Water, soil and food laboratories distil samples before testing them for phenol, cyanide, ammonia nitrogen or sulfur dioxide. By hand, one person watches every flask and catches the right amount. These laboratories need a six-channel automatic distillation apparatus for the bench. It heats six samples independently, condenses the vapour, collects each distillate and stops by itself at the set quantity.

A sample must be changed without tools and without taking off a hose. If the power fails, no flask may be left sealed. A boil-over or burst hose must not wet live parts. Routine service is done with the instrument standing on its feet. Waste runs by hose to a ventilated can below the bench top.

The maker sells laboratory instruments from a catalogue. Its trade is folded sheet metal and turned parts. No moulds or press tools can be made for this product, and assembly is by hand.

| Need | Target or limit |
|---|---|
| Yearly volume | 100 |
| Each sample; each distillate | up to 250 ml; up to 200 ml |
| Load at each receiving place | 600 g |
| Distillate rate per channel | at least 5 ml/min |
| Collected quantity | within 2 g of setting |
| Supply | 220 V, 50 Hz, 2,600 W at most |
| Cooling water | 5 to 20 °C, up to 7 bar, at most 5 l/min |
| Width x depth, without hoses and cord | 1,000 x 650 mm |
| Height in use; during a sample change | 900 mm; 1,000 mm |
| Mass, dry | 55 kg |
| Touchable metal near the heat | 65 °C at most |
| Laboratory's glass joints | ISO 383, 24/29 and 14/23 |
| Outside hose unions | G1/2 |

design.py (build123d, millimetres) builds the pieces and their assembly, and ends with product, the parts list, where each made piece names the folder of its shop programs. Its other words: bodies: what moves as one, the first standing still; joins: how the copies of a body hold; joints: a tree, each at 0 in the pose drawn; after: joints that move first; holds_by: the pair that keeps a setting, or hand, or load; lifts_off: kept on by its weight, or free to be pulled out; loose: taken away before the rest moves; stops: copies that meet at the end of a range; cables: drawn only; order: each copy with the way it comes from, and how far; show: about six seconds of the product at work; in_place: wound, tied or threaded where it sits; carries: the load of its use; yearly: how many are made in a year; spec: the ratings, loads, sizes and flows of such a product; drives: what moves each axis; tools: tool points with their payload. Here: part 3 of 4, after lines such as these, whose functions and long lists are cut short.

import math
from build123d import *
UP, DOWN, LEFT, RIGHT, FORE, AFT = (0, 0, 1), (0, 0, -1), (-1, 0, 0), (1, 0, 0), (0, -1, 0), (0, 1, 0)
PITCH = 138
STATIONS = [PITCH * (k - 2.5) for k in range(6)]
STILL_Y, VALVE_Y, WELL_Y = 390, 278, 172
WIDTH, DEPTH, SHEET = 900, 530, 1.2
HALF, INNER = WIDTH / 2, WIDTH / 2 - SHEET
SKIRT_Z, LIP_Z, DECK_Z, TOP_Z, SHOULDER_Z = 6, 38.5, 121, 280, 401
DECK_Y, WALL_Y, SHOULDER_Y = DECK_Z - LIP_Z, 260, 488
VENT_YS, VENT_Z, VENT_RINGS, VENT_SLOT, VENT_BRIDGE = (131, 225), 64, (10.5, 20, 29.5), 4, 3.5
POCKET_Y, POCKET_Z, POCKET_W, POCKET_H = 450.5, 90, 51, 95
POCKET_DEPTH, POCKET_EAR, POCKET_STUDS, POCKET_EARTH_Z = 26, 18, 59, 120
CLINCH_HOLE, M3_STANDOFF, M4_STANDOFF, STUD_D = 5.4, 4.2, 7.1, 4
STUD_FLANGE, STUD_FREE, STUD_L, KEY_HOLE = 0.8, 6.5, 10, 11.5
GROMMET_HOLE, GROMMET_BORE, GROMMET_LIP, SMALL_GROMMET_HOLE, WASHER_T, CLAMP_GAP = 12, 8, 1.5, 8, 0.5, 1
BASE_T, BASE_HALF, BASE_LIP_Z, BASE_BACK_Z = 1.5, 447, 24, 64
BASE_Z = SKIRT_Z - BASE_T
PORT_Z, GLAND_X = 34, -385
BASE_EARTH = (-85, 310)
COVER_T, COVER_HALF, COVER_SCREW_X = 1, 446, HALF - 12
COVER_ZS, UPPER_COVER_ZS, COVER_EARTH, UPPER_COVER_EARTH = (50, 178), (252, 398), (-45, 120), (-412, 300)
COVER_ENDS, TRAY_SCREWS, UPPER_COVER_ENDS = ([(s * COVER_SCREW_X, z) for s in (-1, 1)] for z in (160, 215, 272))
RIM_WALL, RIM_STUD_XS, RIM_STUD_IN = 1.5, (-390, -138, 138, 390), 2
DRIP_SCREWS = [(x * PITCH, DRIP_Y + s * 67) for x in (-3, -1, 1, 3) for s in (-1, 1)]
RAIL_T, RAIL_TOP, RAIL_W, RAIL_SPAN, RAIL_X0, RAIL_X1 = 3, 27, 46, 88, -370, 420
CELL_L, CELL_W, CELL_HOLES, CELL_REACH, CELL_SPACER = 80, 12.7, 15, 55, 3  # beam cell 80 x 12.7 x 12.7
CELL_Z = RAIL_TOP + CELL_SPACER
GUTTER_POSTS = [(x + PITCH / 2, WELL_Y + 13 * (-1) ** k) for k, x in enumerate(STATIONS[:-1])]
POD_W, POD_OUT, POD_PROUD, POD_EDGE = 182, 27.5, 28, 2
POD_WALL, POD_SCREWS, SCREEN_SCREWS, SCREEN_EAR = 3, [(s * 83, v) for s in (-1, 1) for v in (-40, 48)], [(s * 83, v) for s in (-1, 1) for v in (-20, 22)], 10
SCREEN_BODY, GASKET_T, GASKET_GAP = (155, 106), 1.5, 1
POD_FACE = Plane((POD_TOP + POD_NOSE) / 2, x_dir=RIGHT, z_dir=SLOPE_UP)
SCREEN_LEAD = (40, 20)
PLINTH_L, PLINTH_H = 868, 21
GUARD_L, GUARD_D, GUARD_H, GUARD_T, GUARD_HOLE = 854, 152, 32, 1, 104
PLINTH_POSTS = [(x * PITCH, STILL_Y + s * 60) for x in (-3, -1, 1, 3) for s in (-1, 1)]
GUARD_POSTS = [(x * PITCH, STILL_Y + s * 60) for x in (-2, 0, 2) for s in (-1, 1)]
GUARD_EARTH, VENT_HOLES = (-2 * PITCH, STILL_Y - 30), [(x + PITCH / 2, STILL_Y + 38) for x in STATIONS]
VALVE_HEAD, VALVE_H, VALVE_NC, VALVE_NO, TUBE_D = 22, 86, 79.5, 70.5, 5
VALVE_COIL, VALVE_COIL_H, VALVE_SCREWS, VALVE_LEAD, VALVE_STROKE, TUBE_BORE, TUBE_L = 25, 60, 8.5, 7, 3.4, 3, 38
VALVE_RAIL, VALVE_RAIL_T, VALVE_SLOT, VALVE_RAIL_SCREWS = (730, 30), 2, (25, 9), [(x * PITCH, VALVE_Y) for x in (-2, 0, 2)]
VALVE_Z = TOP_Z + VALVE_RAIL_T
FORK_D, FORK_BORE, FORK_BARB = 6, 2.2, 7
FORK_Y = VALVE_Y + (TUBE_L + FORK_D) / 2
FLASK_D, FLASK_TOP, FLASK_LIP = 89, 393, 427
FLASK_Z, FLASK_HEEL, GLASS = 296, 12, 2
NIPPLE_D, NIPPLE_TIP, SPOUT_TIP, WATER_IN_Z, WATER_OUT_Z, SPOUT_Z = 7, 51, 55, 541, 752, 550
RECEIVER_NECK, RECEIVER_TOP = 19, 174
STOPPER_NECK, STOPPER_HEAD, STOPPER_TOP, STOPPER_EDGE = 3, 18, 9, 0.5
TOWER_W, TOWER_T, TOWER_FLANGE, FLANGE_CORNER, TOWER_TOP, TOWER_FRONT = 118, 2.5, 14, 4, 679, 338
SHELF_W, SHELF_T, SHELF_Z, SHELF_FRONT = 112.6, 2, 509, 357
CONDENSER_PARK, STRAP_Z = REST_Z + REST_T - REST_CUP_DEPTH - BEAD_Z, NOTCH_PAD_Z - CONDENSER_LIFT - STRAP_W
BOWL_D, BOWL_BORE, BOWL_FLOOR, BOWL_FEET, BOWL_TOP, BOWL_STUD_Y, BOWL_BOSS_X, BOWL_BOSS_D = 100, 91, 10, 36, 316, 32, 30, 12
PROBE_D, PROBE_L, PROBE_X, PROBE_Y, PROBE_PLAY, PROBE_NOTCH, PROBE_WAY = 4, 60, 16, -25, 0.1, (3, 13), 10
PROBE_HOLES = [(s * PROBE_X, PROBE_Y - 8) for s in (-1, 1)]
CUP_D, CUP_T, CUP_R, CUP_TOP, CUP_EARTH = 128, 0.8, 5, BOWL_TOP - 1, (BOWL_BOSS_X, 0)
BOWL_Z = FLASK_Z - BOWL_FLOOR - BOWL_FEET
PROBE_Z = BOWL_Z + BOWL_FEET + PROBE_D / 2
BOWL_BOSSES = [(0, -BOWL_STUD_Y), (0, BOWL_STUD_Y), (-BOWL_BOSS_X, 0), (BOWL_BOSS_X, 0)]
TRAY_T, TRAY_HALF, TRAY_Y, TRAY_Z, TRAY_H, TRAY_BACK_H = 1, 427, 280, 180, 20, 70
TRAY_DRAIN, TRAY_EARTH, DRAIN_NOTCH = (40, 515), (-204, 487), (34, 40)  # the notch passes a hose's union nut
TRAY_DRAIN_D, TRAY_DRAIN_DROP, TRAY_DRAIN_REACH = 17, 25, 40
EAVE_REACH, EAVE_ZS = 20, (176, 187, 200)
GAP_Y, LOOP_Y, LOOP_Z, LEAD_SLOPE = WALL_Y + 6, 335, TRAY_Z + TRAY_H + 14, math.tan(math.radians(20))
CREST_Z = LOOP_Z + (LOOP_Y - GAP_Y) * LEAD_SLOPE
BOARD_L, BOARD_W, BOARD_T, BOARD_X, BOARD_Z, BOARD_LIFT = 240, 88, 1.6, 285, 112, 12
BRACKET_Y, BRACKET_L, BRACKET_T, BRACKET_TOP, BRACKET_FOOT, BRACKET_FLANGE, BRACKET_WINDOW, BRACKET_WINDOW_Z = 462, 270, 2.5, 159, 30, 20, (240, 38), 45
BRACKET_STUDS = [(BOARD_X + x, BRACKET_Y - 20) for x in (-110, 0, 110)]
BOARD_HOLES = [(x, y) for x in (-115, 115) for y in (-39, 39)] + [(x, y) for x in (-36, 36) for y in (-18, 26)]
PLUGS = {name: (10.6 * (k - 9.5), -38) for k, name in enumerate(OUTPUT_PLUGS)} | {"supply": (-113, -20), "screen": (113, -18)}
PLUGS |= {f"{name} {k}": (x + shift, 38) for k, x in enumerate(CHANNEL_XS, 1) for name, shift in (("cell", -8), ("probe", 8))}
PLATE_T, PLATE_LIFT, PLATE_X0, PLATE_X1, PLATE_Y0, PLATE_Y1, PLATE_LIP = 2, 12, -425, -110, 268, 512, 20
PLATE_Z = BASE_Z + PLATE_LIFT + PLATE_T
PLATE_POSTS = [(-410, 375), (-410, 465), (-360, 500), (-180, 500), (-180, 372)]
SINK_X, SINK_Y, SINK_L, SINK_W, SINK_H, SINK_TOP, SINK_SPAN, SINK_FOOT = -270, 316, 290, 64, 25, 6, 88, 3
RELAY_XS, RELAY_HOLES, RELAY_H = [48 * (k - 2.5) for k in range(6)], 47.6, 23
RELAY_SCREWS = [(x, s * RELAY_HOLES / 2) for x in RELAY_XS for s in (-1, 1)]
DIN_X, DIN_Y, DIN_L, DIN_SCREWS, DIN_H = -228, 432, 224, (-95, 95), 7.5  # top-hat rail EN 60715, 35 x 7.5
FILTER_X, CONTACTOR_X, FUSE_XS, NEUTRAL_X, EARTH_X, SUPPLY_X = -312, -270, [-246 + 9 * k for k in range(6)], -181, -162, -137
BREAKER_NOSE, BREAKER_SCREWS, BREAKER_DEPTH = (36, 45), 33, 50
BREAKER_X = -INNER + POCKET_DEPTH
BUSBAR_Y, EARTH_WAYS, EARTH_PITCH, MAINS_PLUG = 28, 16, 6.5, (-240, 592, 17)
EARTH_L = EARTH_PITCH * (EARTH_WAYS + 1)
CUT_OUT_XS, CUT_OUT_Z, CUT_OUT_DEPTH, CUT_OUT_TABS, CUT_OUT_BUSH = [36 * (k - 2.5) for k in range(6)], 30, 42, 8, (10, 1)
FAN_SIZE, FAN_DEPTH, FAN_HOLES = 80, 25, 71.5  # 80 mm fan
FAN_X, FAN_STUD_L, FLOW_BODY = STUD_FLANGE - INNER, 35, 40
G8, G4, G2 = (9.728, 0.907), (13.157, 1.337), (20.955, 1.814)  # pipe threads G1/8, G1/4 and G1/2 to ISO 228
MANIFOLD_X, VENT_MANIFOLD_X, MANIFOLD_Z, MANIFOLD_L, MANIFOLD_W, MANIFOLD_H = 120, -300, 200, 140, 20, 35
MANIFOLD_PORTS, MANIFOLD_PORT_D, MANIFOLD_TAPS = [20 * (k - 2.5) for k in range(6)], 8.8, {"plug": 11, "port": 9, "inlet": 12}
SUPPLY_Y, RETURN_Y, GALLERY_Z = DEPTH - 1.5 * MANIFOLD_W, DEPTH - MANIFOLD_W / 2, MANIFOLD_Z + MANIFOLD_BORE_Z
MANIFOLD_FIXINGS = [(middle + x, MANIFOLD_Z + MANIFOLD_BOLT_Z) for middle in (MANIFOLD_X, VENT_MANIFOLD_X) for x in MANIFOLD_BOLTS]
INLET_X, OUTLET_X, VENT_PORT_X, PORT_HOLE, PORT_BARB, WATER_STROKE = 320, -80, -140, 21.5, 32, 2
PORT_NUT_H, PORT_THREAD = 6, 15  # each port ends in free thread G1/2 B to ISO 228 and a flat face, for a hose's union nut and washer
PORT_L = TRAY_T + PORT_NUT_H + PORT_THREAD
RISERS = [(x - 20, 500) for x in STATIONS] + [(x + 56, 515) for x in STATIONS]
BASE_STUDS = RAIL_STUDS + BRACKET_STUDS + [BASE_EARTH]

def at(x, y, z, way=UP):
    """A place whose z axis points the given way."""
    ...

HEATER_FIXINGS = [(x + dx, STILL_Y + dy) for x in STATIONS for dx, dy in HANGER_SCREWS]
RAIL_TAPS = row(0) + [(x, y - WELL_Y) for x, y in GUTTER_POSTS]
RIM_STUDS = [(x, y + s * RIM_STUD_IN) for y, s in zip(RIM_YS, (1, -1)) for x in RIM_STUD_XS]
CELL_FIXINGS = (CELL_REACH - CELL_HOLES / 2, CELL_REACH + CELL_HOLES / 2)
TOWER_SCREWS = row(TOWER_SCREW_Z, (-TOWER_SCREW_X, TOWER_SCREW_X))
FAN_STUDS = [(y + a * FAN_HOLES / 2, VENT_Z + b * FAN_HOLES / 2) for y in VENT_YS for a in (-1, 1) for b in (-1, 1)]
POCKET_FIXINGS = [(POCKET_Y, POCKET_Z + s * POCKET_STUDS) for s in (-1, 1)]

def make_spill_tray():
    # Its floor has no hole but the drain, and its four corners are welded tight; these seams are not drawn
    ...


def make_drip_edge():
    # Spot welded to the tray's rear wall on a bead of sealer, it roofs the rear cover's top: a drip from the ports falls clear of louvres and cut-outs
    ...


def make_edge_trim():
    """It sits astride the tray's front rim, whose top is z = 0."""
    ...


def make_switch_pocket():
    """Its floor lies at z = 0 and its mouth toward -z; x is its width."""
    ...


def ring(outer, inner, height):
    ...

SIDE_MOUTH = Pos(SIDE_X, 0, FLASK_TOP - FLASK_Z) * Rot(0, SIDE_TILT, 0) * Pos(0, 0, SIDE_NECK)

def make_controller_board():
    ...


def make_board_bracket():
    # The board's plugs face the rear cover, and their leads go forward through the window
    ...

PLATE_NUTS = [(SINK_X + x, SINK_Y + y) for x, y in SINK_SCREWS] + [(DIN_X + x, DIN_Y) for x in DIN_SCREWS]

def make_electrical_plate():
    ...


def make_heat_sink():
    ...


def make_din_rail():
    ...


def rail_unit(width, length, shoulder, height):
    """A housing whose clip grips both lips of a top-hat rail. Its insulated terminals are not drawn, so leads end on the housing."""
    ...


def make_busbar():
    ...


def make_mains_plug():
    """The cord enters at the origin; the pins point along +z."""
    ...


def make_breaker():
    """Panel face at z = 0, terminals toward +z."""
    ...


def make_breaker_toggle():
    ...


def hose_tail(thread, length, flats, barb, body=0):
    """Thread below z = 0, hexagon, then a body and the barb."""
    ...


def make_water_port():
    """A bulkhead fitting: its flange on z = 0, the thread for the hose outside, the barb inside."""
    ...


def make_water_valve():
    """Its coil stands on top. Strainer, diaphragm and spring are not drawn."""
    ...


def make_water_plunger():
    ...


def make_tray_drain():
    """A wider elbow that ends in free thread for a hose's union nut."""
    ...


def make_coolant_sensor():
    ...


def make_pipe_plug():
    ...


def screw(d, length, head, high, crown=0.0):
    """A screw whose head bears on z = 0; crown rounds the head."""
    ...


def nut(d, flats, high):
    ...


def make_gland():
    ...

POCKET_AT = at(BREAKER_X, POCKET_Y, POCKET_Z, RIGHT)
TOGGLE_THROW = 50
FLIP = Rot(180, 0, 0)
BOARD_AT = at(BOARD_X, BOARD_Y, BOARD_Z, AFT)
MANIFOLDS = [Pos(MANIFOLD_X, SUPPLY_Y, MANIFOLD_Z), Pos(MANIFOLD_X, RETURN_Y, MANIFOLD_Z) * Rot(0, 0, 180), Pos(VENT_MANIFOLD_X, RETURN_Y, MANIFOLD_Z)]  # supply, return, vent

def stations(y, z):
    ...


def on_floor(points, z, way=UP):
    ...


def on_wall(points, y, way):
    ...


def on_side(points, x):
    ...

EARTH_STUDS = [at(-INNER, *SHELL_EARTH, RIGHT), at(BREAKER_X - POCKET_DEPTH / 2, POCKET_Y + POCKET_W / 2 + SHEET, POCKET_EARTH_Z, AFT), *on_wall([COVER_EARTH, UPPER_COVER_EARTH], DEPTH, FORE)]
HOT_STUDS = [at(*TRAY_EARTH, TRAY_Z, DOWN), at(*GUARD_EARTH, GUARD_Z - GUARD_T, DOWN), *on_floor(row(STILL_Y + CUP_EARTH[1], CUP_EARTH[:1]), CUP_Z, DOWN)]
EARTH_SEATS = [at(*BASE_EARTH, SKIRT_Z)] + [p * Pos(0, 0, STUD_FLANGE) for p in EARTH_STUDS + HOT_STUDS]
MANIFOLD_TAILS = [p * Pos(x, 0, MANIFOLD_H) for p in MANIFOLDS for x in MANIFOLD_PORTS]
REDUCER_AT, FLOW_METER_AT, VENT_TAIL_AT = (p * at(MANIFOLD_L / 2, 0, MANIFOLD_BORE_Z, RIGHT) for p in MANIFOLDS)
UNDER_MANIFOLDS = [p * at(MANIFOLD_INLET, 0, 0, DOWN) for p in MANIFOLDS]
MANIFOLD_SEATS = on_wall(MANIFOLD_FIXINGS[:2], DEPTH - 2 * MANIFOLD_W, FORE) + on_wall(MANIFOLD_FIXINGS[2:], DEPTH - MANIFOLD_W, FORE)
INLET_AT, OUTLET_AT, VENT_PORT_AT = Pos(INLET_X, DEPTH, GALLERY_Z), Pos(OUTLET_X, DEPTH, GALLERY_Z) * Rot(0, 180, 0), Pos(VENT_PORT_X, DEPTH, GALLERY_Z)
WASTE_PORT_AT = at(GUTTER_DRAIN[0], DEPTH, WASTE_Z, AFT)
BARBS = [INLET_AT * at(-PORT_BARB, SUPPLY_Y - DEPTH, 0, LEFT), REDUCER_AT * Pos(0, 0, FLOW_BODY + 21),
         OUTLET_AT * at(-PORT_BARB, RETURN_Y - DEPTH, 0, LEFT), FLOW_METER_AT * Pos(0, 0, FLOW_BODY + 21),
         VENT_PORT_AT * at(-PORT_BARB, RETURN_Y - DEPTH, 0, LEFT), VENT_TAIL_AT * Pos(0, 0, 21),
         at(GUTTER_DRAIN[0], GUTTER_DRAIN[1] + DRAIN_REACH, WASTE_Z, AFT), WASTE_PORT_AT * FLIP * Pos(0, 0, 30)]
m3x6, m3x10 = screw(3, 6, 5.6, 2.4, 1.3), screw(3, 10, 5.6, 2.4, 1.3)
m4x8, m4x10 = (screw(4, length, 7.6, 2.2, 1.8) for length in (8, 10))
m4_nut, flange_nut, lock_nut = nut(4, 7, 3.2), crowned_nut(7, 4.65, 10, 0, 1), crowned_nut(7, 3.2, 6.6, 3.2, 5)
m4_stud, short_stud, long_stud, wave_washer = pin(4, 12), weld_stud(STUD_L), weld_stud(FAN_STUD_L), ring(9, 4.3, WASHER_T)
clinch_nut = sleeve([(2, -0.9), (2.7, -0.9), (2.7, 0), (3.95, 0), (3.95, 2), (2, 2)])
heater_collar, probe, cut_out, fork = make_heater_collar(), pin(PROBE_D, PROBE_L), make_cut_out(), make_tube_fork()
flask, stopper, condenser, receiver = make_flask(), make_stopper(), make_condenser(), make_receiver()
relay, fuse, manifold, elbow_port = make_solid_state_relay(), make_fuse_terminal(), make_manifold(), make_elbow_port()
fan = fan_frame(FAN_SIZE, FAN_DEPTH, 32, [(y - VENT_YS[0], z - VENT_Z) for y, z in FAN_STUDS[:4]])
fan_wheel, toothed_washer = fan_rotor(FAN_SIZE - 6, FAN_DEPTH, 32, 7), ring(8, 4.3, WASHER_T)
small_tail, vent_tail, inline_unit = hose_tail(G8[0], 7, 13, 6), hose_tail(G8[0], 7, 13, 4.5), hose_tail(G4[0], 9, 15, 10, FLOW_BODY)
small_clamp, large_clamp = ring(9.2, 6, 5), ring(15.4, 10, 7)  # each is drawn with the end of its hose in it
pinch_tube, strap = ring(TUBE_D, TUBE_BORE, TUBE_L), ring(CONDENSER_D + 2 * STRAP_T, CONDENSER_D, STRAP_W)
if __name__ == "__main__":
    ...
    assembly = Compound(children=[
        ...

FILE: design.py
        *[p * m4x8 for p in on_wall(TOWER_SCREWS, SHOULDER_Y - TOWER_T, FORE)],  # Tower screw
        *[p * flask for p in stations(STILL_Y, FLASK_Z)],  # Flask
        *[p * SIDE_MOUTH * stopper for p in stations(STILL_Y, FLASK_Z)],  # Stopper
        *[p * condenser for p in stations(STILL_Y, FLASK_LIP)],  # Condenser
        *[p * strap for p in stations(STILL_Y, STRAP_Z)],  # Stop strap

        POCKET_AT * make_switch_pocket(),  # Switch pocket-1
        *[p * short_stud for p in on_side(POCKET_FIXINGS, -INNER)],  # Pocket stud
        *[p * flange_nut for p in on_side(POCKET_FIXINGS, SHEET - INNER)],  # Pocket nut
        POCKET_AT * make_breaker(),  # Breaker-1
        POCKET_AT * Pos(0, 0, -2) * Rot(TOGGLE_THROW / 2, 0, 0) * make_breaker_toggle(),  # Breaker toggle-1
        *[POCKET_AT * Pos(0, s * BREAKER_SCREWS, -SHEET) * FLIP * m3x6 for s in (-1, 1)],  # Breaker screw
        *[p * long_stud for p in on_side(FAN_STUDS, -INNER)],  # Fan stud
        *[p * fan for p in on_side([(y, VENT_Z) for y in VENT_YS], FAN_X)],  # Cabinet fan
        *[p * fan_wheel for p in on_side([(y, VENT_Z) for y in VENT_YS], FAN_X)],  # Cabinet fan rotor
        *[p * lock_nut for p in on_side(FAN_STUDS, FAN_X + FAN_DEPTH)],  # Fan nut
        *[p * short_stud for p in EARTH_STUDS],  # Earth stud
        *[p * short_stud for p in HOT_STUDS],  # Heater earth stud
        *[p * toothed_washer for p in EARTH_SEATS],  # Toothed washer
        *[p * Pos(0, 0, WASHER_T) * m4_nut for p in EARTH_SEATS],  # Earth nut

        Pos(BOARD_X, BRACKET_Y, SKIRT_Z) * make_board_bracket(),  # Board bracket-1
        *[p * flange_nut for p in on_floor(BRACKET_STUDS, SKIRT_Z + BRACKET_T)],  # Bracket nut
        BOARD_AT * make_controller_board(),  # Controller board-1
        *[BOARD_AT * Pos(x, y, -BOARD_LIFT) * ring(M3_STANDOFF, 3, BOARD_LIFT) for x, y in BOARD_HOLES],  # Board standoff
        *[BOARD_AT * Pos(x, y, BOARD_T) * m3x6 for x, y in BOARD_HOLES],  # Board screw
        Pos(0, 0, PLATE_Z) * make_electrical_plate(),  # Electrical plate-1
        *[p * ring(M4_STANDOFF, 4, PLATE_LIFT) for p in on_floor(PLATE_POSTS, BASE_Z)],  # Plate standoff
        *[p * m4x8 for p in on_floor(PLATE_POSTS, PLATE_Z)],  # Plate screw
        *[p * clinch_nut for p in on_floor(PLATE_NUTS, PLATE_Z - PLATE_T, DOWN)],  # Plate clinch nut
        Pos(SINK_X, SINK_Y, PLATE_Z) * make_heat_sink(),  # Heat sink-1
        *[p * m4x8 for p in on_floor(PLATE_NUTS[:4], PLATE_Z + SINK_FOOT)],  # Sink screw
        *[Pos(SINK_X + x, SINK_Y, PLATE_Z + SINK_H) * relay for x in RELAY_XS],  # Solid-state relay
        *[Pos(SINK_X + x, SINK_Y + y, PLATE_Z + SINK_H + 3) * m4x10 for x, y in RELAY_SCREWS],  # Relay screw
        Pos(DIN_X, DIN_Y, PLATE_Z) * make_din_rail(),  # DIN rail-1
        *[p * m4x8 for p in on_floor(PLATE_NUTS[4:], PLATE_Z + 1)],  # DIN rail screw
        Pos(FILTER_X, DIN_Y, PLATE_Z) * rail_unit(45, 90, 45, 60),  # Mains filter-1
        Pos(CONTACTOR_X, DIN_Y, PLATE_Z) * rail_unit(36, 84, 50, 68),  # Contactor-1
        *[Pos(x, DIN_Y, PLATE_Z) * fuse for x in FUSE_XS],  # Fuse terminal
        Pos(0, DIN_Y + BUSBAR_Y, PLATE_Z + 40) * make_busbar(),  # Comb busbar-1
        Pos(NEUTRAL_X, DIN_Y, PLATE_Z) * rail_unit(27, 66, 44, 50),  # Neutral block-1
        Pos(EARTH_X, DIN_Y, PLATE_Z) * rail_unit(8, EARTH_L, 40, 47),  # Earth terminal-1
        Pos(SUPPLY_X, DIN_Y, PLATE_Z) * rail_unit(40, 125, 105, 116),  # Power supply-1
        at(GLAND_X, DEPTH, PORT_Z, AFT) * make_gland(),  # Cord gland-1
        at(GLAND_X, DEPTH - BASE_T, PORT_Z, FORE) * nut(16, 22, 5),  # Gland nut-1
        at(*MAINS_PLUG, RIGHT) * make_mains_plug(),  # Mains plug-1
        *[at(x, DEPTH - BASE_T, CUT_OUT_Z, AFT) * cut_out for x in CUT_OUT_XS],  # Thermal cut-out
        *[at(x, DEPTH, CUT_OUT_Z, AFT) * nut(CUT_OUT_BUSH[0], 14, 3) for x in CUT_OUT_XS],  # Cut-out nut

        Pos(0, 0, TRAY_Z) * make_spill_tray(),  # Spill tray-1
        Pos(0, DEPTH + TRAY_T, EAVE_ZS[1]) * make_drip_edge(),  # Drip edge-1
        Pos(*TRAY_DRAIN, TRAY_Z + TRAY_T) * make_tray_drain(),  # Tray drain-1
        Pos(0, TRAY_Y + TRAY_T / 2, TRAY_Z + TRAY_H) * make_edge_trim(),  # Edge trim-1
        *[p * m4x8 for p in on_wall(TRAY_SCREWS, DEPTH + TRAY_T, AFT)],  # Tray screw
        *[p * manifold for p in MANIFOLDS],  # Manifold
        *[p * screw(4, 50, 7, 4) for p in on_wall(MANIFOLD_FIXINGS[:2], DEPTH + TRAY_T, AFT)],  # Manifold bolt
        *[p * screw(4, 30, 7, 4) for p in on_wall(MANIFOLD_FIXINGS[2:], DEPTH + TRAY_T, AFT)],  # Vent manifold bolt
        *[p * wave_washer for p in MANIFOLD_SEATS],  # Manifold washer
        *[p * Pos(0, 0, WASHER_T) * lock_nut for p in MANIFOLD_SEATS],  # Manifold nut
        *[p * small_tail for p in MANIFOLD_TAILS[:12]],  # Manifold hose tail
        *[p * vent_tail for p in MANIFOLD_TAILS[12:]],  # Vent hose tail
        *[p * Pos(0, 0, 5 + CLAMP_GAP) * small_clamp for p in MANIFOLD_TAILS[:12]],  # Small hose clamp
        *[p * Pos(0, 0, CLAMP_GAP - 16) * large_clamp for p in BARBS],  # Large hose clamp
        *[p * make_pipe_plug() for p in UNDER_MANIFOLDS[::2]],  # Pipe plug
        UNDER_MANIFOLDS[1] * make_coolant_sensor(),  # Coolant sensor-1
        REDUCER_AT * inline_unit,  # Pressure reducer-1
        FLOW_METER_AT * inline_unit,  # Flow meter-1
        VENT_TAIL_AT * hose_tail(G4[0], 9, 17, 10),  # Large hose tail-1
        INLET_AT * make_water_valve(),  # Water valve-1
        INLET_AT * make_water_plunger(),  # Water valve plunger-1
        *[p * elbow_port for p in (OUTLET_AT, VENT_PORT_AT)],  # Elbow port
        WASTE_PORT_AT * make_water_port(),  # Waste port-1
        *[p * nut(G2[0], 26, PORT_NUT_H) for p in [WASTE_PORT_AT * Pos(0, 0, -BASE_T) * FLIP] + [at(x, DEPTH + TRAY_T, GALLERY_Z, AFT) for x in (INLET_X, OUTLET_X, VENT_PORT_X)] + [at(TRAY_DRAIN[0], TRAY_DRAIN[1] + TRAY_DRAIN_REACH - PORT_THREAD - PORT_NUT_H, TRAY_Z + TRAY_T - TRAY_DRAIN_DROP, AFT)]],  # Port nut
    ])


# ---------------------------------------------------------------- the product

SIX = range(1, 7)
WHITE, BLUE, SILVER, BRUSHED = "#f4f4f4 paint", "#4a9be0 paint", "#d2d3d5 paint", "stainless steel"


def many(name, count=6, first=1):
    return [f"{name}-{k}" for k in range(first, first + (count if isinstance(count, int) else len(count)))]


def put(copies, way=UP, travel=30):
    return {"put": [copies] if isinstance(copies, str) else copies, "from": list(way), "travel": travel}


def group(name, *steps):
    return {"group": name, "steps": list(steps)}


def earthing(stud, k, way):
    """The steps that weld a stud on, and put the k-th toothed washer and earth nut on it."""
    return [put(copy, way) for copy in (stud, f"Toothed washer-{k}", f"Earth nut-{k}")]


def joined(copies, others, how):
    return [[a, b, how] for a, b in zip(copies, [others] * len(copies) if isinstance(others, str) else others)]


def made(folder, material, finish, **more):
    return {"folder": folder, "material": material, "finish": finish, **more}


def bought(name, finish=None, material=None, grams=None, threads=None, **more):
    words = {"bought": name, "finish": finish, "material": material, "grams": grams, "threads": threads, **more}
    return {word: value for word, value in words.items() if value}


def thread(size, start, end, male=False):
    d, pitch = size if isinstance(size, tuple) else (size, {3: 0.5, 4: 0.7, 5: 0.8, 6: 1, 8: 1.25, 16: 1.5}[size])
    return {"male": male, "d": d, "pitch": pitch, "from": list(start), "to": list(end)}


def upright(size, points, z0, z1, male=False):
    return [thread(size, (x, y, z0), (x, y, z1), male) for x, y in points]

def cable(d, finish, *corners, bodies=("frame", "frame")):
    """A run through corner points, each corner bent at 3.1 diameters; its first point lies on the first body, the rest on the second."""
    points = [Vector(c) for c in corners]
    ways = [(b - a).normalized() for a, b in zip(points, points[1:])]
    through = [(points[0], ways[0])]
    for corner, into, out in zip(points[1:], ways, ways[1:]):
        cut = 3.1 * d * math.tan(math.radians(into.get_angle(out)) / 2)
        through += [(corner - into * cut, into), (corner + out * cut, out)]
    through.append((points[-1], ways[-1]))
    return {"d": d, "finish": finish, "through": [[bodies[k > 0], [round(v, 1) for v in p], [round(v, 3) for v in way]] for k, (p, way) in enumerate(through)]}


# Rail 220 V 50 Hz, 12 A: plug, cord 3 x 1.5 mm2, breaker 16 A, filter; from there the power supply, and through the contactor the heaters.
#   Heater k, 1.8 A: busbar, fuse k T3.15 A, relay k, cut-out k, heater k, neutral block, on glass-fibre sleeved silicone 1 mm2. Cut-out k feels its bowl through a capillary.
#   Earth: cord, earth terminal, and from there a lead and a stud each for base, cabinet, switch pocket, both rear covers, spill tray, guard and the six cups,
#   and a lead each to the earth terminals of filter and power supply.
# Rail 24 V, 5 A, from the power supply to the board and its fuse T2.5 A, 2.1 A at most. Board plugs, each with its own sheathed lead of two to four cores:
#   valve k 0.17 A, relay k input 15 mA, contactor coil 0.13 A and the buzzer each from a small MOSFET;
#   water valve 0.25 A from a larger one, cabinet fans 2 x 0.1 A from one small one; flow meter 10 mA, its pulses on a pulled-up input.
# Rail 5 V, 2 A, from the board's converter: screen 0.6 A with its serial link.
# Rail 3.3 V, 0.1 A, from the board's regulator: controller, load cell k on its bridge converter, thermocouple k on its converter, coolant sensor on an analogue input.
# The breaker is the main switch and cuts every drive; each pinch valve then springs back and vents its flask, and the water valve shuts.
# Under 3 l/min or over 35 C in the return line, the controller drops the contactor; with the flow lost it shuts the water valve too.
# No terminal lies above the spill tray: each lead rises in front of it, is tied under the lead rail, and dips into a drip loop above the level of its rim.
# So the tray slides in and out under them; the leads of its own three fittings are unplugged first.
# Leads have a service loop where a heater, the guard, the valve rail, the tray or a cover comes off; these loops, lugs, plugs and ties are not drawn
LIVE, NEUTRAL, EARTH, SLEEVED_EARTH = "#7a4020 plastic", "#2050c0 plastic", "#7fb020 plastic", "#7fb020 rubber"
SLEEVED, SIGNAL, HOSE = "white rubber", "grey rubber", "#dfe6ea rubber"
PROBE_LEAD, PRESSURE_HOSE = "green fibreglass", "#dfe6ea braided rubber"
RELAY_Z = PLATE_Z + SINK_H + RELAY_H + 3
CORD_END, BREAKER_BACK, CUT_OUT_Y = (GLAND_X, 498, PORT_Z), BREAKER_X + BREAKER_DEPTH + 5, DEPTH - BASE_T - CUT_OUT_DEPTH


def from_plug(name, z, y, end_z):
    """Aft out of a plug, down to z, forward through the bracket's window, and on to y."""
    x, start, high = (BOARD_AT * Pos(*PLUGS[name], BOARD_T + 6)).position
    drop = start + (20 if high > BOARD_Z else 13)
    return [(x, start, high), (x, drop, high), (x, drop, z), *[(x, BRACKET_Y - 35, z)] * (z != end_z), (x, y, end_z)]


def over_rim(x, z):
    """Up the gap in front of the spill tray, and down along the lead rail into the drip loop."""
    return [(x, GAP_Y, z), (x, GAP_Y, CREST_Z), (x, LOOP_Y, LOOP_Z)]


def from_board(name, z, x, gap_z):
    """From a plug forward to the gap, along it to x, and over the rim."""
    run = from_plug(name, z, GAP_Y, gap_z)
    return (run if abs(run[-1][0] - x) > 30 else run[:-1]) + over_rim(x, gap_z)


def up_to(end):
    """From the drip loop's level up into something that hangs above the tray."""
    return [(*end[:2], LOOP_Z), end]


def to_probe(x):
    """Up through cup and jacket, and aft into a groove of the bowl."""
    return [*up_to((x, STILL_Y + PROBE_HOLES[0][1], PROBE_Z)), (x, STILL_Y + PROBE_Y, PROBE_Z)]


def arch(start, end, z):
    """Up from one terminal, across, and down into another."""
    return [start, (*start[:2], z), (*end[:2], z), end]


def terminal(x, dy, high):
    return (x, DIN_Y + dy, PLATE_Z + high)


def earth_way(n):
    """The ways of the earth terminal, from the front; the last takes the cord."""
    dy = EARTH_PITCH * (n - (EARTH_WAYS + 1) / 2)
    return terminal(EARTH_X, dy, 47 if abs(dy) < EARTH_L / 4 else 40)


def from_stud(place, *lengths):
    return [tuple((place * Pos(0, 0, STUD_L + length)).position) for length in lengths]


def station_leads(k, x):
    # The wiring of one station
    relay, fuse, cut_out, neutral = SINK_X + RELAY_XS[k - 1], FUSE_XS[k - 1], CUT_OUT_XS[k - 1], terminal(NEUTRAL_X + 4 * (k - 3.5), -22, 44)
    cell_end, cell_z, cell_lane, boss = x + (CELL_REACH + CELL_L) / 2, CELL_Z + CELL_W / 2, WELL_Y + 60 + 4.2 * k, x - BOWL_BOSS_X
    feed, load, turn_y, control_z, earth = cut_out - CUT_OUT_TABS, cut_out + CUT_OUT_TABS, CUT_OUT_Y - 16, 114 - 4.2 * k, earth_way(k + 4)
    return [
        cable(3, SLEEVED_EARTH, earth, (*earth[:2], 162), *over_rim(x + CUP_EARTH[0], 162), *up_to(*from_stud(HOT_STUDS[k + 1], 0))),
        cable(4, SIGNAL, *from_plug(f"cell {k}", cell_z, cell_lane, cell_z), (cell_end + 15, cell_lane, cell_z), (cell_end + 15, WELL_Y, cell_z), (cell_end, WELL_Y, cell_z)),
        cable(4, "red rubber", *from_board(f"valve {k}", 48, x + 45, 76 + 4.2 * k), (x, LOOP_Y, LOOP_Z), (x, LOOP_Y - 22, TOP_Z - 18), (x, VALVE_Y, TOP_Z - 18), (x, VALVE_Y, VALVE_Z)),
        cable(2.5, PROBE_LEAD, *from_board(f"probe {k}", 42, x - PROBE_X, 56 + 3 * k), *to_probe(x - PROBE_X)),
        cable(4, SIGNAL, *from_plug(f"relay {k}", 54, SINK_Y - 22, control_z), (relay - 14, SINK_Y - 22, control_z), (relay - 14, SINK_Y - 22, RELAY_Z)),
        cable(2.5, LIVE, *arch(terminal(fuse, -28, 40), (relay - 14, SINK_Y + 22, RELAY_Z), 80 + 3 * k)),
        cable(3, SLEEVED, (relay + 14, SINK_Y + 22, RELAY_Z), (relay + 14, SINK_Y + 22, 140 - 3.5 * k), (feed, SINK_Y + 22, 140 - 3.5 * k), (feed, turn_y, 140 - 3.5 * k),
              (feed, turn_y, CUT_OUT_Z), (feed, CUT_OUT_Y, CUT_OUT_Z)),
        cable(3, SLEEVED, (load, CUT_OUT_Y, CUT_OUT_Z), (load, turn_y, CUT_OUT_Z), (load, turn_y, 152), *over_rim(boss + 2, 152), *up_to((boss + 2, STILL_Y, BOWL_Z - 20))),
        cable(3, SLEEVED, neutral, (*neutral[:2], 157), *over_rim(boss - 2, 157), *up_to((boss - 2, STILL_Y, BOWL_Z - 20))),
        cable(1.5, "stainless steel", (cut_out, CUT_OUT_Y + 16, CUT_OUT_Z + 14), (cut_out, CUT_OUT_Y + 16, 166), *over_rim(x + PROBE_X, 166), *to_probe(x + PROBE_X)),
    ]


def station_tubes(k, x):
    # The silicone tubes of one station: water in and out 5 x 8, distillate and vent 3 x 5
    # The water hoses are tied behind the nipples' olives. They and the distillate tube have a loop for the condenser's lift, which lies beside the flask's way out.
    # Behind the valve the distillate tube forks. The outlet tube hangs loose in the receiver's neck; the vent tube, which is the drain too, falls to the vent manifold.
    glass, top, vent_z = (f"condenser {k}", "frame"), MANIFOLD_Z + MANIFOLD_H + 21, TOP_Z - 8
    port, vent_port, vent_lane, lane = MANIFOLD_X + MANIFOLD_PORTS[k - 1], VENT_MANIFOLD_X + MANIFOLD_PORTS[k - 1], SHOULDER_Y - 31 + 5 * k, x - PITCH / 2
    (in_x, in_y), (out_x, out_y), (hole_x, hole_y) = RISERS[k - 1], RISERS[k + 5], VENT_HOLES[k - 1]
    spout, front, outlet, vent = STILL_Y - SPOUT_TIP, VALVE_Y - TUBE_L / 2, VALVE_Z + VALVE_NC, VALVE_Z + VALVE_NO
    runs = []
    for (rx, ry), y in ((RISERS[k - 1], SUPPLY_Y), (RISERS[k + 5], RETURN_Y)):
        lean, fan_out = 18 if abs(rx - port) < 60 else 0, 352 - abs(rx - port) / 7
        runs.append([(rx, ry, fan_out + lean), (port, y, fan_out - lean), (port, y, top)])
    return [
        cable(8, "clear", (x - NIPPLE_TIP, STILL_Y, WATER_IN_Z), (x - 78, STILL_Y, WATER_IN_Z), (x - 70, in_y, WATER_IN_Z), (in_x + 52, in_y, WATER_IN_Z),
              (in_x + 52, in_y, WATER_IN_Z - 52), (in_x, in_y, WATER_IN_Z - 52), *runs[0], bodies=glass),
        cable(8, "clear", (x + NIPPLE_TIP, STILL_Y, WATER_OUT_Z), (x + 82, STILL_Y, WATER_OUT_Z), (out_x, out_y, WATER_OUT_Z), (out_x, out_y, 690), (out_x - 85, out_y, 605),
              (out_x - 85, out_y, 535), (out_x, out_y, 450), *runs[1], bodies=glass),
        cable(TUBE_D, "clear", (x, spout, SPOUT_Z), (x, spout - 18, SPOUT_Z), (lane, spout - 18, SPOUT_Z - 15), (lane, STILL_Y + 15, (SPOUT_Z + outlet) / 2),
              (lane, FORK_Y, outlet), (x - FORK_D / 2 - FORK_BARB, FORK_Y, outlet), bodies=glass),
        cable(TUBE_D, "clear", (x, WELL_Y, RECEIVER_TOP - 18), (x, WELL_Y, RECEIVER_TOP + 35), (x, front - 16, outlet), (x, front, outlet), bodies=(f"receiver {k}", "frame")),
        cable(TUBE_D, "clear", (x, front, vent), (x, front - 16, vent), (x + 32, front - 16, vent), (hole_x, hole_y, vent), (hole_x, hole_y, vent_z),
              (hole_x, vent_lane, vent_z), (vent_port, vent_lane, vent_z), (vent_port, RETURN_Y, vent_z), (vent_port, RETURN_Y, top)),
    ]


def water_hoses():
    # Cooling water at 5 to 20 C comes from the tap or a laboratory chiller: valve, reducer, supply manifold, six condensers, return manifold, flow meter, outlet port
    # 2.2 kW warm 4 l/min by 8 K. The vent port, the waste port and the tray's drain take open, falling hoses to the ventilated waste can below the bench top.
    # The hose from valve to reducer bears the tap's pressure: it is textile-braided EPDM 10 x 14 for 10 bar.
    return [cable(14, hose, start.position, end.position) for hose, start, end in zip((PRESSURE_HOSE, HOSE, HOSE, HOSE), BARBS[::2], BARBS[1::2])]


def mains_leads():
    # Cord, breaker, filter, contactor, supply and earth
    runs = [
        cable(9, "black rubber", CORD_END, (GLAND_X, MAINS_PLUG[1], PORT_Z), (GLAND_X + 70, *MAINS_PLUG[1:]), MAINS_PLUG),
        cable(3, EARTH, CORD_END, (GLAND_X, DIN_Y + 54, PORT_Z), (EARTH_X - 50, DIN_Y + 54, PORT_Z), *[(EARTH_X - dx, earth_way(16)[1], PORT_Z) for dx in (30, 4)]),
        cable(3, EARTH, earth_way(1), (*earth_way(1)[:2], 104), (EARTH_X, SINK_Y + 35, 104), (*BASE_EARTH, 104), (*BASE_EARTH, BASE_Z + 12)),
        cable(3, EARTH, earth_way(2), (*earth_way(2)[:2], 120), *from_stud(EARTH_STUDS[0], 30, 0)),
        cable(3, EARTH, *arch(earth_way(3), terminal(SUPPLY_X - 10, -56, 105), 140)),
        cable(3, EARTH, *arch(earth_way(15), terminal(FILTER_X, 42, 45), 104)),
        cable(3, EARTH, earth_way(14), (*earth_way(14)[:2], POCKET_EARTH_Z), (EARTH_X - 40, *from_stud(EARTH_STUDS[1], 16)[0][1:]), *from_stud(EARTH_STUDS[1], 16, 0)),
        cable(3, EARTH, earth_way(12), (*earth_way(12)[:2], 145), (COVER_EARTH[0], DIN_Y + 45, 145), *from_stud(EARTH_STUDS[2], 20, 0)),
        cable(3, EARTH, earth_way(13), (*earth_way(13)[:2], 150), *[(-COVER_SCREW_X, DEPTH - 25, z) for z in (150, UPPER_COVER_EARTH[1])], *from_stud(EARTH_STUDS[3], 15, 0)),
        cable(3, EARTH, *arch(earth_way(11), *from_stud(HOT_STUDS[0], 0), 140)),
        cable(3, SLEEVED_EARTH, earth_way(4), (*earth_way(4)[:2], 170), *over_rim(GUARD_EARTH[0], 170), *up_to(*from_stud(HOT_STUDS[1], 0))),
        cable(3, LIVE, *arch(terminal(CONTACTOR_X - 9, 32, 50), terminal(FUSE_XS[0], BUSBAR_Y, 45), 88)),
        cable(3, NEUTRAL, *arch(terminal(CONTACTOR_X + 9, 32, 50), terminal(NEUTRAL_X, 25, 44), 96)),
        cable(6, "black rubber", *arch(terminal(FILTER_X, -38, 45), terminal(SUPPLY_X, -48, 105), 144)),
    ]
    for s, finish in ((1, LIVE), (-1, NEUTRAL)):
        y, x = POCKET_Y + 9 * s, FILTER_X - 11 * s
        runs += [cable(3, finish, CORD_END, (GLAND_X, y + 12, PORT_Z), (BREAKER_BACK + 16, y, PORT_Z), (BREAKER_BACK + 16, y, POCKET_Z - 28), (BREAKER_BACK, y, POCKET_Z - 28)),
                 cable(3, finish, (BREAKER_BACK, y, POCKET_Z + 28), (x, y, POCKET_Z + 28), (x, DIN_Y + 34, POCKET_Z), terminal(x, 34, 45)),
                 cable(3, finish, *arch(terminal(x, -30, 45), terminal(CONTACTOR_X - 9 * s, -32, 50), 88 + 4 * s))]
    return runs


def board_leads():
    # The leads that the stations share
    fan_z, screen_z, sensor = VENT_Z - FAN_SIZE / 2 + 1, 48, (UNDER_MANIFOLDS[1] * Pos(0, 0, 7)).position
    meter_x = (FLOW_METER_AT * Pos(0, 0, FLOW_BODY / 2)).position.X
    return [
        cable(6, "red rubber", *from_plug("supply", 48, SINK_Y + 10, 86), (SUPPLY_X + 14, SINK_Y + 10, 86), terminal(SUPPLY_X + 14, -62.5, 67.5)),
        cable(4, SIGNAL, *from_plug("screen", screen_z, WALL_Y + 30, screen_z), (RAIL_X1 + 12, WALL_Y - 15, screen_z), (RAIL_X1 + 12, DECK_Y + 15, screen_z), (POD_W / 2, DECK_Y + 15, screen_z),
              *[POD_FACE.from_local_coords((*SCREEN_LEAD, z)) for z in (-54, -POD_WALL - GASKET_GAP - 14)]),
        cable(4, SIGNAL, *from_plug("contactor", 54, SINK_Y + 42, 108), (CONTACTOR_X, SINK_Y + 42, 108), (CONTACTOR_X, DIN_Y - 38, 108), terminal(CONTACTOR_X, -38, 50)),
        cable(4, SIGNAL, *from_board("flow", 54, 0, 110), (0, DEPTH - 70, LOOP_Z), (meter_x, DEPTH - 45, GALLERY_Z), (meter_x, RETURN_Y - 9.5, GALLERY_Z)),
        cable(4, SIGNAL, *from_board("coolant", 54, PITCH, 115), (sensor.X, DEPTH - 70, sensor.Z), (sensor.X, RETURN_Y - 4, sensor.Z)),
        cable(4, "red rubber", *from_board("water valve", 54, 2 * PITCH, 120), (2 * PITCH, SUPPLY_Y - 25, LOOP_Z), (2 * PITCH, SUPPLY_Y - 25, GALLERY_Z + 28),
              (INLET_X - 28, SUPPLY_Y, GALLERY_Z + 28), (INLET_X - 13, SUPPLY_Y, GALLERY_Z + 28)),
        *[cable(4, "red rubber", *from_plug(f"cabinet fan {k}", 48, WALL_Y - 4, 42 + 4 * k), (-395 - 5 * k, WALL_Y - 4, 22 + 4 * k), (-395 - 5 * k, y, fan_z), (FAN_X + FAN_DEPTH, y, fan_z))
          for k, y in enumerate(VENT_YS, 1)],
    ]


cables = [run for k, x in enumerate(STATIONS, 1) for run in station_leads(k, x) + station_tubes(k, x)] + water_hoses() + mains_leads() + board_leads()

VALVE = f"two-tube solenoid pinch valve, one open and one shut, stroke {VALVE_STROKE}, 24 V 4 W, for tube 3 x 5"
CELL = "single-point load cell 2 kg, 80 x 12.7 x 12.7"
SCREEN = "5.7 inch TFT touchscreen module, serial, 5 V 3 W"
BREAKER = "two-pole earth-leakage circuit breaker and main switch, 230 V 16 A 30 mA, panel mount"
FAN = "fan with brushless outer-rotor motor, 80 x 25, 24 V 2.4 W, ball bearings"
WATER_VALVE = "solenoid water inlet valve, normally shut, with strainer and 4 l/min flow regulator, 24 V 6 W, bulkhead G1/2 to barb 10"
HEATER = "far-infrared glazed ceramic heating bowl with insulating drip collar and potted leads, 220 V 400 W"
AXIS = [(0, 0)]
STEP_NUTS = many("Valve rail clinch nut", VALVE_RAIL_SCREWS) + many("Angle clinch nut")
RECEIVER_LIFT = 100
FLASK_LIFT = round(SHELF_Z - SHELF_T - FLASK_Z - (SIDE_MOUTH * Pos(-STOPPER_HEAD / 2, 0, STOPPER_TOP)).position.Z, 1)
# A flask is lifted out of its bowl, drawn forward from under the parked cone, and raised over the valve as its necks leave the shelf
FLASK_CLEAR = 46
FLASK_PATH = [[0, 0, FLASK_CLEAR], [0, -24, 2], [0, -36, 38], [0, -125, 0]]

product = {
    "name": "Six-channel automatic distillation apparatus",
    "yearly": 100,
    "pieces": {
        "Base": made("base", "steel DC01", "dark grey paint"),
        "Left side": made("left_side", "steel DC01", WHITE),
        "Right side": made("right_side", "steel DC01", WHITE),
        "Apron": made("apron", "steel DC01", WHITE),
        "Step": made("step", "steel DC01", WHITE),
        "Rear cover": made("rear_cover", "steel DC01", WHITE),
        "Upper rear cover": made("upper_rear_cover", "steel DC01", WHITE),
        "Tray runner": made("tray_runner", "steel DC01", WHITE),
        "Spill tray": made("spill_tray", "stainless steel 304", BRUSHED),
        "Drip edge": made("drip_edge", "stainless steel 304", BRUSHED),
        "Lead rail": made("lead_rail", "steel DC01", WHITE),
        "Switch pocket": made("switch_pocket", "steel DC01", "#3c3c3e paint"),
        "Long rim": made("long_rim", "mild steel S235", BLUE),
        "Short rim": made("short_rim", "mild steel S235", BLUE),
        "Drip plate": made("drip_plate", "stainless steel 304", BRUSHED),
        "Deck gasket": made("deck_gasket", "foam", "grey rubber"),
        "Well": made("well", "acetal (POM)", "#0c0c0c plastic"),
        "Pan": made("pan", "acetal (POM)", "#0c0c0c plastic"),
        "Gutter": made("gutter", "stainless steel 304", BRUSHED),
        "Gutter collar": made("gutter_collar", "stainless steel 304", BRUSHED),
        "Hose trough": made("hose_trough", "stainless steel 304", BRUSHED),
        "Cell rail": made("cell_rail", "mild steel S235", "zinc steel", threads=upright(4, RAIL_TAPS, RAIL_TOP - SKIRT_Z, RAIL_TOP - SKIRT_Z - RAIL_T)),
        "Cell spacer": made("cell_spacer", "mild steel S235", "zinc steel"),
        "Screen housing": made("screen_housing", "PA12", "#303032 paint"),
        "Screen gasket": made("screen_gasket", "foam", "black rubber"),
        "Valve rail": made("valve_rail", "aluminium 5052-H32", "aluminium"),
        "Band": made("band", "steel DC01", BLUE),
        "Band back": made("band_back", "steel DC01", BLUE),
        "Plinth": made("plinth", "steel DC01", BLUE),
        "Heater guard": made("heater_guard", "stainless steel 304", BRUSHED),
        "Heater hanger": made("heater_hanger", "stainless steel 304", BRUSHED),
        "Heater cup": made("heater_cup", "stainless steel 304", BRUSHED),
        "Tower": made("tower", "aluminium 5052-H32", SILVER),
        "Tower angle": made("tower_angle", "aluminium 5052-H32", SILVER),
        "Shelf": made("shelf", "aluminium 5052-H32", SILVER),
        "Notch pad": made("notch_pad", "rubber EPDM", "black rubber"),
        "Stem pad": made("stem_pad", "rubber EPDM", "#c8c9cb rubber"),
        "Condenser rest": made("condenser_rest", "PP", "#d2d3d5 plastic"),
        "Stopper": made("stopper", "PTFE", "white plastic"),
        "Controller board": made("controller_board", "FR4", "green plastic"),
        "Electrical plate": made("electrical_plate", "aluminium 5052-H32", "aluminium"),
        "Heat sink": made("heat_sink", "aluminium 6063-T6", "aluminium"),
        "Board bracket": made("board_bracket", "aluminium 5052-H32", "aluminium"),
        "Manifold": made("manifold", "PP", "#b4b6b0 plastic"),

        "Flask": bought("two-neck borosilicate flask 500 ml, sockets 24/29 and 14/23", "clear", "glass", 185),
        "Condenser": bought("borosilicate condenser 62 x 260 with uncooled riser and gutter, beaded cone 24/29", "clear", "glass", 400),
        "Stop strap": bought("releasable silicone strap 6 x 3 x 220", "clear", "silicone", 4),
        "Receiver": bought("borosilicate receiver flask 250 ml", "clear", "glass", 75),
        "Heater": bought(HEATER, "#2a2828 paint", "ceramic", 310, upright(4, BOWL_BOSSES[:2], 0, -8, True)),
        "Heater collar": bought(HEATER, "#2a2828 paint", "ceramic", 45),
        "Collar ring": bought("glazed calcium silicate ring 116 x 92 x 7, stepped below", "#2a2828 paint", "ceramic", 15),
        "Insulating jacket": bought("formed aluminium silicate fibre insulation 126 x 66", "#eeeae0 paint", "ceramic fibre", 140),
        # Its lead leaves the sheath inside the hot bowl, so it is set in ceramic cement and insulated with glass fibre alone
        "Thermocouple": bought("type K thermocouple temperature sensor, insulated junction, sheath 4 x 60, with high-temperature fibreglass lead for 700 C", "stainless steel", "stainless steel", 5),
        # It opens 80 K above the bowl's working temperature, and is reset from outside
        "Thermal cut-out": bought("capillary thermal cut-out 250 V 16 A 480 C, manual reset, panel bush M10 x 1", "#e8e0c8 paint", "ceramic", 55, upright(CUT_OUT_BUSH, AXIS, 0, 9, True)),
        "Cut-out bulb": bought("plain capillary bulb 4 x 60, supplied with the cut-out", "stainless steel", "stainless steel", 5),
        "Cut-out nut": bought("panel nut M10 x 1", "zinc steel", "steel", 2, upright(CUT_OUT_BUSH, AXIS, 0, 3)),
        "Pinch valve": bought(VALVE, "#ececec paint", "aluminium", 120, upright(3, [(-VALVE_SCREWS, 0), (VALVE_SCREWS, 0)], 0, 8)),
        "Valve plunger": bought(VALVE, "blackened steel", "steel", 35),
        "Outlet tube": bought("silicone pinch tube 3 x 5", "clear", "silicone", 0.4, tube=TUBE_D),
        "Vent tube": bought("silicone pinch tube 3 x 5", "clear", "silicone", 0.4, tube=TUBE_D),
        "Tube fork": bought("three-way barbed tube connector, F shape, for tube 3 x 5", "white plastic", "PP", 0.5),
        "Edge trim": bought("self-gripping edge trim 4 x 8 with steel clip core, for sheet 1", "black plastic", "PVC", 30),
        "Load cell": bought(CELL, "aluminium", "aluminium", 17, upright(5, [(x, 0) for x in CELL_FIXINGS], 0, CELL_W)),
        "Load cell live end": bought(CELL, "aluminium", "aluminium", 12, upright(4, [(-CELL_HOLES / 2, 0), (CELL_HOLES / 2, 0)], 0, CELL_W)),
        # One module, in which nothing moves: its frame with the board, and the panel in it
        "Screen": bought(SCREEN, "#050505 plastic", "glass", 190),
        "Screen panel": bought(SCREEN, "#123f8c plastic", "glass", 45),
        "Breaker": bought(BREAKER, "light grey plastic", "PA6", 190, upright(3, [(0, -BREAKER_SCREWS), (0, BREAKER_SCREWS)], 0, 8)),
        "Breaker toggle": bought(BREAKER, "black plastic", "PA6", 4),
        "Mains filter": bought("mains filter 250 V 16 A, rail clip", "zinc steel", "steel", 200),
        "Contactor": bought("two-pole contactor 230 V 25 A, coil 24 V 3 W, rail clip", "light grey plastic", "PA6", 170),
        "Fuse terminal": bought("fuse terminal with fuse 5 x 20 T3.15 A 250 V, rail clip", "black plastic", "PA6", 16),
        "Comb busbar": bought("insulated comb busbar, 6 pins at 9, 24 A", "red plastic", "copper", 10),
        "Mains plug": bought("three-pin mains plug 250 V 16 A", "black plastic", "PVC", 50),
        "Neutral block": bought("neutral distribution terminal block 8 x 2.5 mm2 24 A, rail clip", "#2d62b8 plastic", "PA6", 55),
        "Earth terminal": bought("earth terminal block 16 x 2.5 mm2, rail clip", "#8fbf2a plastic", "PA6", 54),
        "Power supply": bought("enclosed power supply 230 V to 24 V 5 A 120 W, rail clip", "aluminium", "aluminium", 600),
        "Solid-state relay": bought("solid-state relay 240 V 10 A, zero crossing, input 3 to 32 V, with finger cover", "black plastic", "PBT", 85),
        "DIN rail": bought("top-hat rail EN 60715 35 x 7.5 x 224", "zinc steel", "steel", 78),
        "Cabinet fan": bought(FAN, "black plastic", "PBT", 55),
        "Cabinet fan rotor": bought(FAN, "black plastic", "PBT", 28),
        "Water valve": bought(WATER_VALVE, "white plastic", "PA6", 95, [thread(G2, (0, 0, 0), (0, PORT_L, 0), True)]),
        "Water valve plunger": bought(WATER_VALVE, "stainless steel", "stainless steel", 10),
        "Pressure reducer": bought("in-line water pressure reducer, 8 bar to 0.5 bar, G1/4 to barb 10", "white plastic", "acetal", 35, upright(G4, AXIS, 0, -9, True)),
        "Flow meter": bought("Hall-effect turbine flow sensor 1 to 10 l/min, 24 V, G1/4 to barb 10", "black plastic", "PP", 30, upright(G4, AXIS, 0, -9, True)),
        "Coolant sensor": bought("potted NTC 10k temperature sensor, G1/4, with thread seal", "stainless steel", "stainless steel", 18, upright(G4, AXIS, 0, -8, True)),
        "Large hose tail": bought("hose tail G1/4 to barb 10, with thread seal", "white plastic", "PP", 4, upright(G4, AXIS, 0, -9, True)),
        "Vent hose tail": bought("hose tail G1/8 to barb 4.5, with thread seal", "white plastic", "PP", 2, upright(G8, AXIS, 0, -7, True)),
        "Manifold hose tail": bought("hose tail G1/8 to barb 6, with thread seal", "white plastic", "PP", 2, upright(G8, AXIS, 0, -7, True)),
        "Small hose clamp": bought("stepless ear clamp 9.2 x 5", "stainless steel", "stainless steel 304", 1),
        "Large hose clamp": bought("stepless ear clamp 15.4 x 7", "stainless steel", "stainless steel 304", 2.5),
        "Pipe plug": bought("pipe plug G1/4, with thread seal", "white plastic", "PP", 2, upright(G4, AXIS, 0, -8, True)),
        "Elbow port": bought("open bulkhead elbow G1/2 to barb 10", "white plastic", "PP", 12, [thread(G2, (0, 0, 0), (0, PORT_L, 0), True)]),
        "Waste port": bought("open bulkhead coupling G1/2 to barb 10", "stainless steel", "stainless steel", 75, upright(G2, AXIS, 5 + PORT_THREAD, -12, True)),
        "Drain elbow": bought("weld-in hose elbow 10 x 1", "stainless steel", "stainless steel 304", 11),
        "Tray drain": bought("weld-in elbow 17 x 1 with union thread G1/2", "stainless steel", "stainless steel 304", 42,
                             [thread(G2, (0, TRAY_DRAIN_REACH - PORT_THREAD - PORT_NUT_H, -TRAY_DRAIN_DROP), (0, TRAY_DRAIN_REACH, -TRAY_DRAIN_DROP), True)]),
        "Port nut": bought("back nut G1/2", "stainless steel", "stainless steel", 12, upright(G2, AXIS, 0, PORT_NUT_H)),
        "Cord gland": bought("GLAND M16"),
        "Gland nut": bought("gland lock nut M16 x 1.5", "black plastic", "PA6", 2, upright(16, AXIS, 0, 5)),
        "Grommet": bought("silicone rubber grommet 8 x 12", "black rubber", "silicone", 1),
        "Vent grommet": bought("silicone rubber grommet 5 x 8", "grey rubber", "silicone", 0.3),
        "Foot": bought("low foot 30 x 4.5, stud M8 x 10, rubber faced", "black plastic", "steel", 18, upright(8, AXIS, 0, 10, True)),
        "Toothed washer": bought("toothed lock washer DIN 6798 A 4.3", "stainless steel", "stainless spring steel 301", 0.2),
        "Foot nut": bought("ISO4032 M8"),
        "Base stud": bought("STUD M4x12"),
        "Fan stud": bought("weld stud ISO 13918 PT M4 x 35", "steel", "mild steel S235", 3, upright(4, AXIS, STUD_FLANGE, FAN_STUD_L, True)),
        "Heater earth stud": bought("weld stud ISO 13918 PT M4 x 10 A2", "stainless steel", "stainless steel 304", 1, upright(4, AXIS, STUD_FLANGE, STUD_L, True)),
        "Guard weld bush": bought("tapped weld bush ISO 13918 IT M4, 8 x 31", "steel", "mild steel S235", 9, upright(4, AXIS, GUARD_H - GUARD_T, GUARD_H - GUARD_T - 12)),
        "Gutter weld bush": bought("plain spacer bush 8 x 5 x 30 A2", "stainless steel", "stainless steel 304", 7),
        "Rest pivot": bought("shoulder screw ISO 7379 6 x 10 M5", "stainless steel", "stainless steel", 6, upright(5, AXIS, 0, -9.5, True)),
        "Rest spacer": bought("nylon spacer 16 x 6.2 x 3.5", "#d2d3d5 plastic", "PA6", 0.7),
        # Fitted 2.5 long it presses with 10 N, and the rest stays where it is put
        "Rest wave spring": bought("crest-to-crest wave spring with shim ends 9.5 x 6.4, free length 4.5, 5 N/mm", "stainless steel", "stainless spring steel 301", 0.3),
        "Rest nut": bought("ISO7040 M5", "stainless steel"),
        "Plinth standoff": bought(f"STANDOFF M4x{PLINTH_H}"),
        "Plate standoff": bought(f"STANDOFF M4x{PLATE_LIFT}"),
        "Board standoff": bought(f"STANDOFF M3x{BOARD_LIFT}"),
        "Screen insert": bought("INSERT M3x4"),
        "Housing insert": bought("INSERT M4x6"),
        "Tower screw": bought("ISO7380 M4x8", "blackened steel"),
        "Relay screw": bought("ISO7380 M4x10"),
        "Gutter screw": bought("ISO4762 M4x35", "stainless steel"),
        "Well screw": bought("ISO7045 M3x10", "stainless steel"),
        "Cell screw": bought("ISO4762 M5x16", "stainless steel"),
        "Pan screw": bought("ISO10642 M4x30", "stainless steel"),
        "Overload stop": bought("ISO4026 M4x12", "stainless steel"),
        "Manifold bolt": bought("ISO4762 M4x50", "stainless steel"),
        "Vent manifold bolt": bought("ISO4762 M4x30", "stainless steel"),
        "Stop nut": bought("ISO4032 M4"),
        **{f"{name} stud": bought("weld stud ISO 13918 PT M4 x 10", "steel", "mild steel S235", 1, upright(4, AXIS, STUD_FLANGE, STUD_L, True)) for name in ("Rim", "Pocket", "Earth")},
        **{f"{name} clinch nut": bought("CLINCH M4") for name in ("Skirt", "Cover", "Deck", "Band", "Valve rail", "Hanger", "Tower", "Angle", "Plate")},
        **{f"{name} screw": bought("ISO7380 M4x8", "stainless steel")
           for name in ("Cabinet", "Cover", "Drip plate", "Housing", "Band", "Valve rail", "Plinth", "Guard", "Hanger", "Tray", "Angle", "Plate", "Sink", "DIN rail")},
        **{f"{name} screw": bought("ISO7045 M3x6", "stainless steel") for name in ("Screen", "Valve", "Breaker", "Board")},
        **{f"{name} nut": bought("ISO4032 M4", "stainless steel") for name in ("Heater", "Earth")},
        **{f"{name} nut": bought("ISO10511 M4", "stainless steel") for name in ("Fan", "Manifold")},
        **{f"{name} nut": bought("serrated flange nut DIN 6923 M4", "zinc steel", "steel", 1.2, upright(4, AXIS, 0, 4.65)) for name in ("Rim", "Rail", "Pocket", "Bracket")},
        **{f"{name} washer": bought("DIN137 M4", "stainless steel") for name in ("Heater", "Manifold")},
    },
    "bodies": {
        "frame": ["Base-1"],
        **{f"plunger {k}": [f"Valve plunger-{k}"] for k in SIX},
        **{f"pan {k}": [f"Pan-{k}", f"Load cell live end-{k}", *many("Pan screw", 2, 2 * k - 1)] for k in SIX},
        **{f"receiver {k}": [f"Receiver-{k}"] for k in SIX},
        **{f"flask {k}": [f"Flask-{k}", f"Stopper-{k}"] for k in SIX},
        **{f"condenser {k}": [f"Condenser-{k}", f"Stop strap-{k}"] for k in SIX},
        **{f"rest {k}": [f"Condenser rest-{k}"] for k in SIX},
        **{f"cabinet fan rotor {k}": [f"Cabinet fan rotor-{k}"] for k in (1, 2)},
        "water plunger": ["Water valve plunger-1"],
        "toggle": ["Breaker toggle-1"],
    },
    "joins": [
        # TIG seams at cabinet, rim, shelf flanges, hangers, collars and drains; the laps of apron, plinth, runners, lead rail, drip edge, shelves and angles are spot welded, the studs stud welded
        *[[side, panel, "weld"] for side in ("Left side-1", "Right side-1") for panel in ("Apron-1", "Step-1")],
        ["Apron-1", "Step-1", "weld"], ["Plinth-1", "Band back-1", "weld"], ["Lead rail-1", "Step-1", "weld"], ["Drip edge-1", "Spill tray-1", "weld"],
        *[[a, b, "weld"] for a in many("Long rim", 2) for b in many("Short rim", 2)],
        *joined(many("Shelf") + many("Tower angle"), 2 * many("Tower"), "weld"),
        *joined(many("Tray runner", 2), ["Left side-1", "Right side-1"], "weld"),
        *joined(many("Heater hanger"), many("Heater cup"), "weld"),
        *joined(many("Gutter collar") + many("Gutter weld bush", GUTTER_POSTS) + ["Drain elbow-1"], "Gutter-1", "weld"), ["Tray drain-1", "Spill tray-1", "weld"], ["Port nut-5", "Tray drain-1", "weld"],  # this nut takes a second spanner
        *joined(many("Pocket stud", 2) + many("Fan stud", FAN_STUDS), "Left side-1", "weld"),
        *joined(many("Earth stud", 4), ["Left side-1", "Switch pocket-1", "Rear cover-1", "Upper rear cover-1"], "weld"),
        *joined(many("Heater earth stud", HOT_STUDS), ["Spill tray-1", "Heater guard-1", *many("Heater cup")], "weld"),
        *joined(many("Rim stud", RIM_STUDS), [rim for rim in many("Long rim", 2) for _ in RIM_STUD_XS], "weld"),
        *joined(many("Guard weld bush", GUARD_POSTS), "Plinth-1", "weld"),
        *joined(many("Skirt clinch nut", 4) + many("Cover clinch nut", 3, 7), "Left side-1", "press"),
        *joined(many("Skirt clinch nut", 4, 5) + many("Cover clinch nut", 3, 10), "Right side-1", "press"),
        *joined(many("Cover clinch nut", 3, 4) + many("Tower clinch nut", TOWER_SCREWS) + STEP_NUTS, "Step-1", "press"),
        *joined(many("Cover clinch nut", 3) + many("Base stud", BASE_STUDS) + many("Plate standoff", PLATE_POSTS), "Base-1", "press"),
        *joined(many("Board standoff", BOARD_HOLES), "Board bracket-1", "press"),
        *joined(many("Deck clinch nut", DRIP_SCREWS), "Apron-1", "press"),
        *joined(many("Band clinch nut", 4), "Band-1", "press"),
        *joined(many("Plate clinch nut", PLATE_NUTS), "Electrical plate-1", "press"),
        *joined(many("Plinth standoff", PLINTH_POSTS) + many("Hanger clinch nut", HEATER_FIXINGS), "Plinth-1", "press"),
        *joined(many("Screen insert", 4) + many("Housing insert", 4), "Screen housing-1", "press"),  # knurled, and set hot
        ["Screen gasket-1", "Screen housing-1", "glue"], ["Deck gasket-1", "Apron-1", "glue"], ["Edge trim-1", "Spill tray-1", "clamp"],
        ["Hose trough-1", "Base-1", "glue"], *joined(many("Collar ring"), "Heater guard-1", "glue"),  # bedded in heat-resistant silicone
        *joined(many("Stop strap"), many("Condenser"), "tie"),
        *joined(many("Notch pad"), many("Tower"), "glue"),
        *joined(many("Stem pad"), many("Shelf"), "glue"),
        *joined(many("Stopper"), many("Flask"), "press"),  # a 1:10 cone, pushed home and pulled out by hand
        *joined(many("Outlet tube") + many("Vent tube"), 2 * many("Pinch valve"), "press"),  # stretched, and slipped into the valve's slots
        *joined(many("Outlet tube") + many("Vent tube"), 2 * many("Tube fork"), "press"),  # pushed on over its barbs
        *joined(["Mains filter-1", "Contactor-1", *many("Fuse terminal"), "Neutral block-1", "Earth terminal-1", "Power supply-1"], "DIN rail-1", "clamp"),
        *joined(many("Fuse terminal"), "Comb busbar-1", "press"),  # the terminals' own screws clamp its pins
        *joined(many("Small hose clamp", 12), many("Manifold hose tail", 12), "clamp"),
        *joined(many("Large hose clamp", BARBS), ["Water valve-1", "Pressure reducer-1", "Elbow port-1", "Flow meter-1", "Elbow port-2", "Large hose tail-1", "Drain elbow-1", "Waste port-1"], "clamp"),
    ],
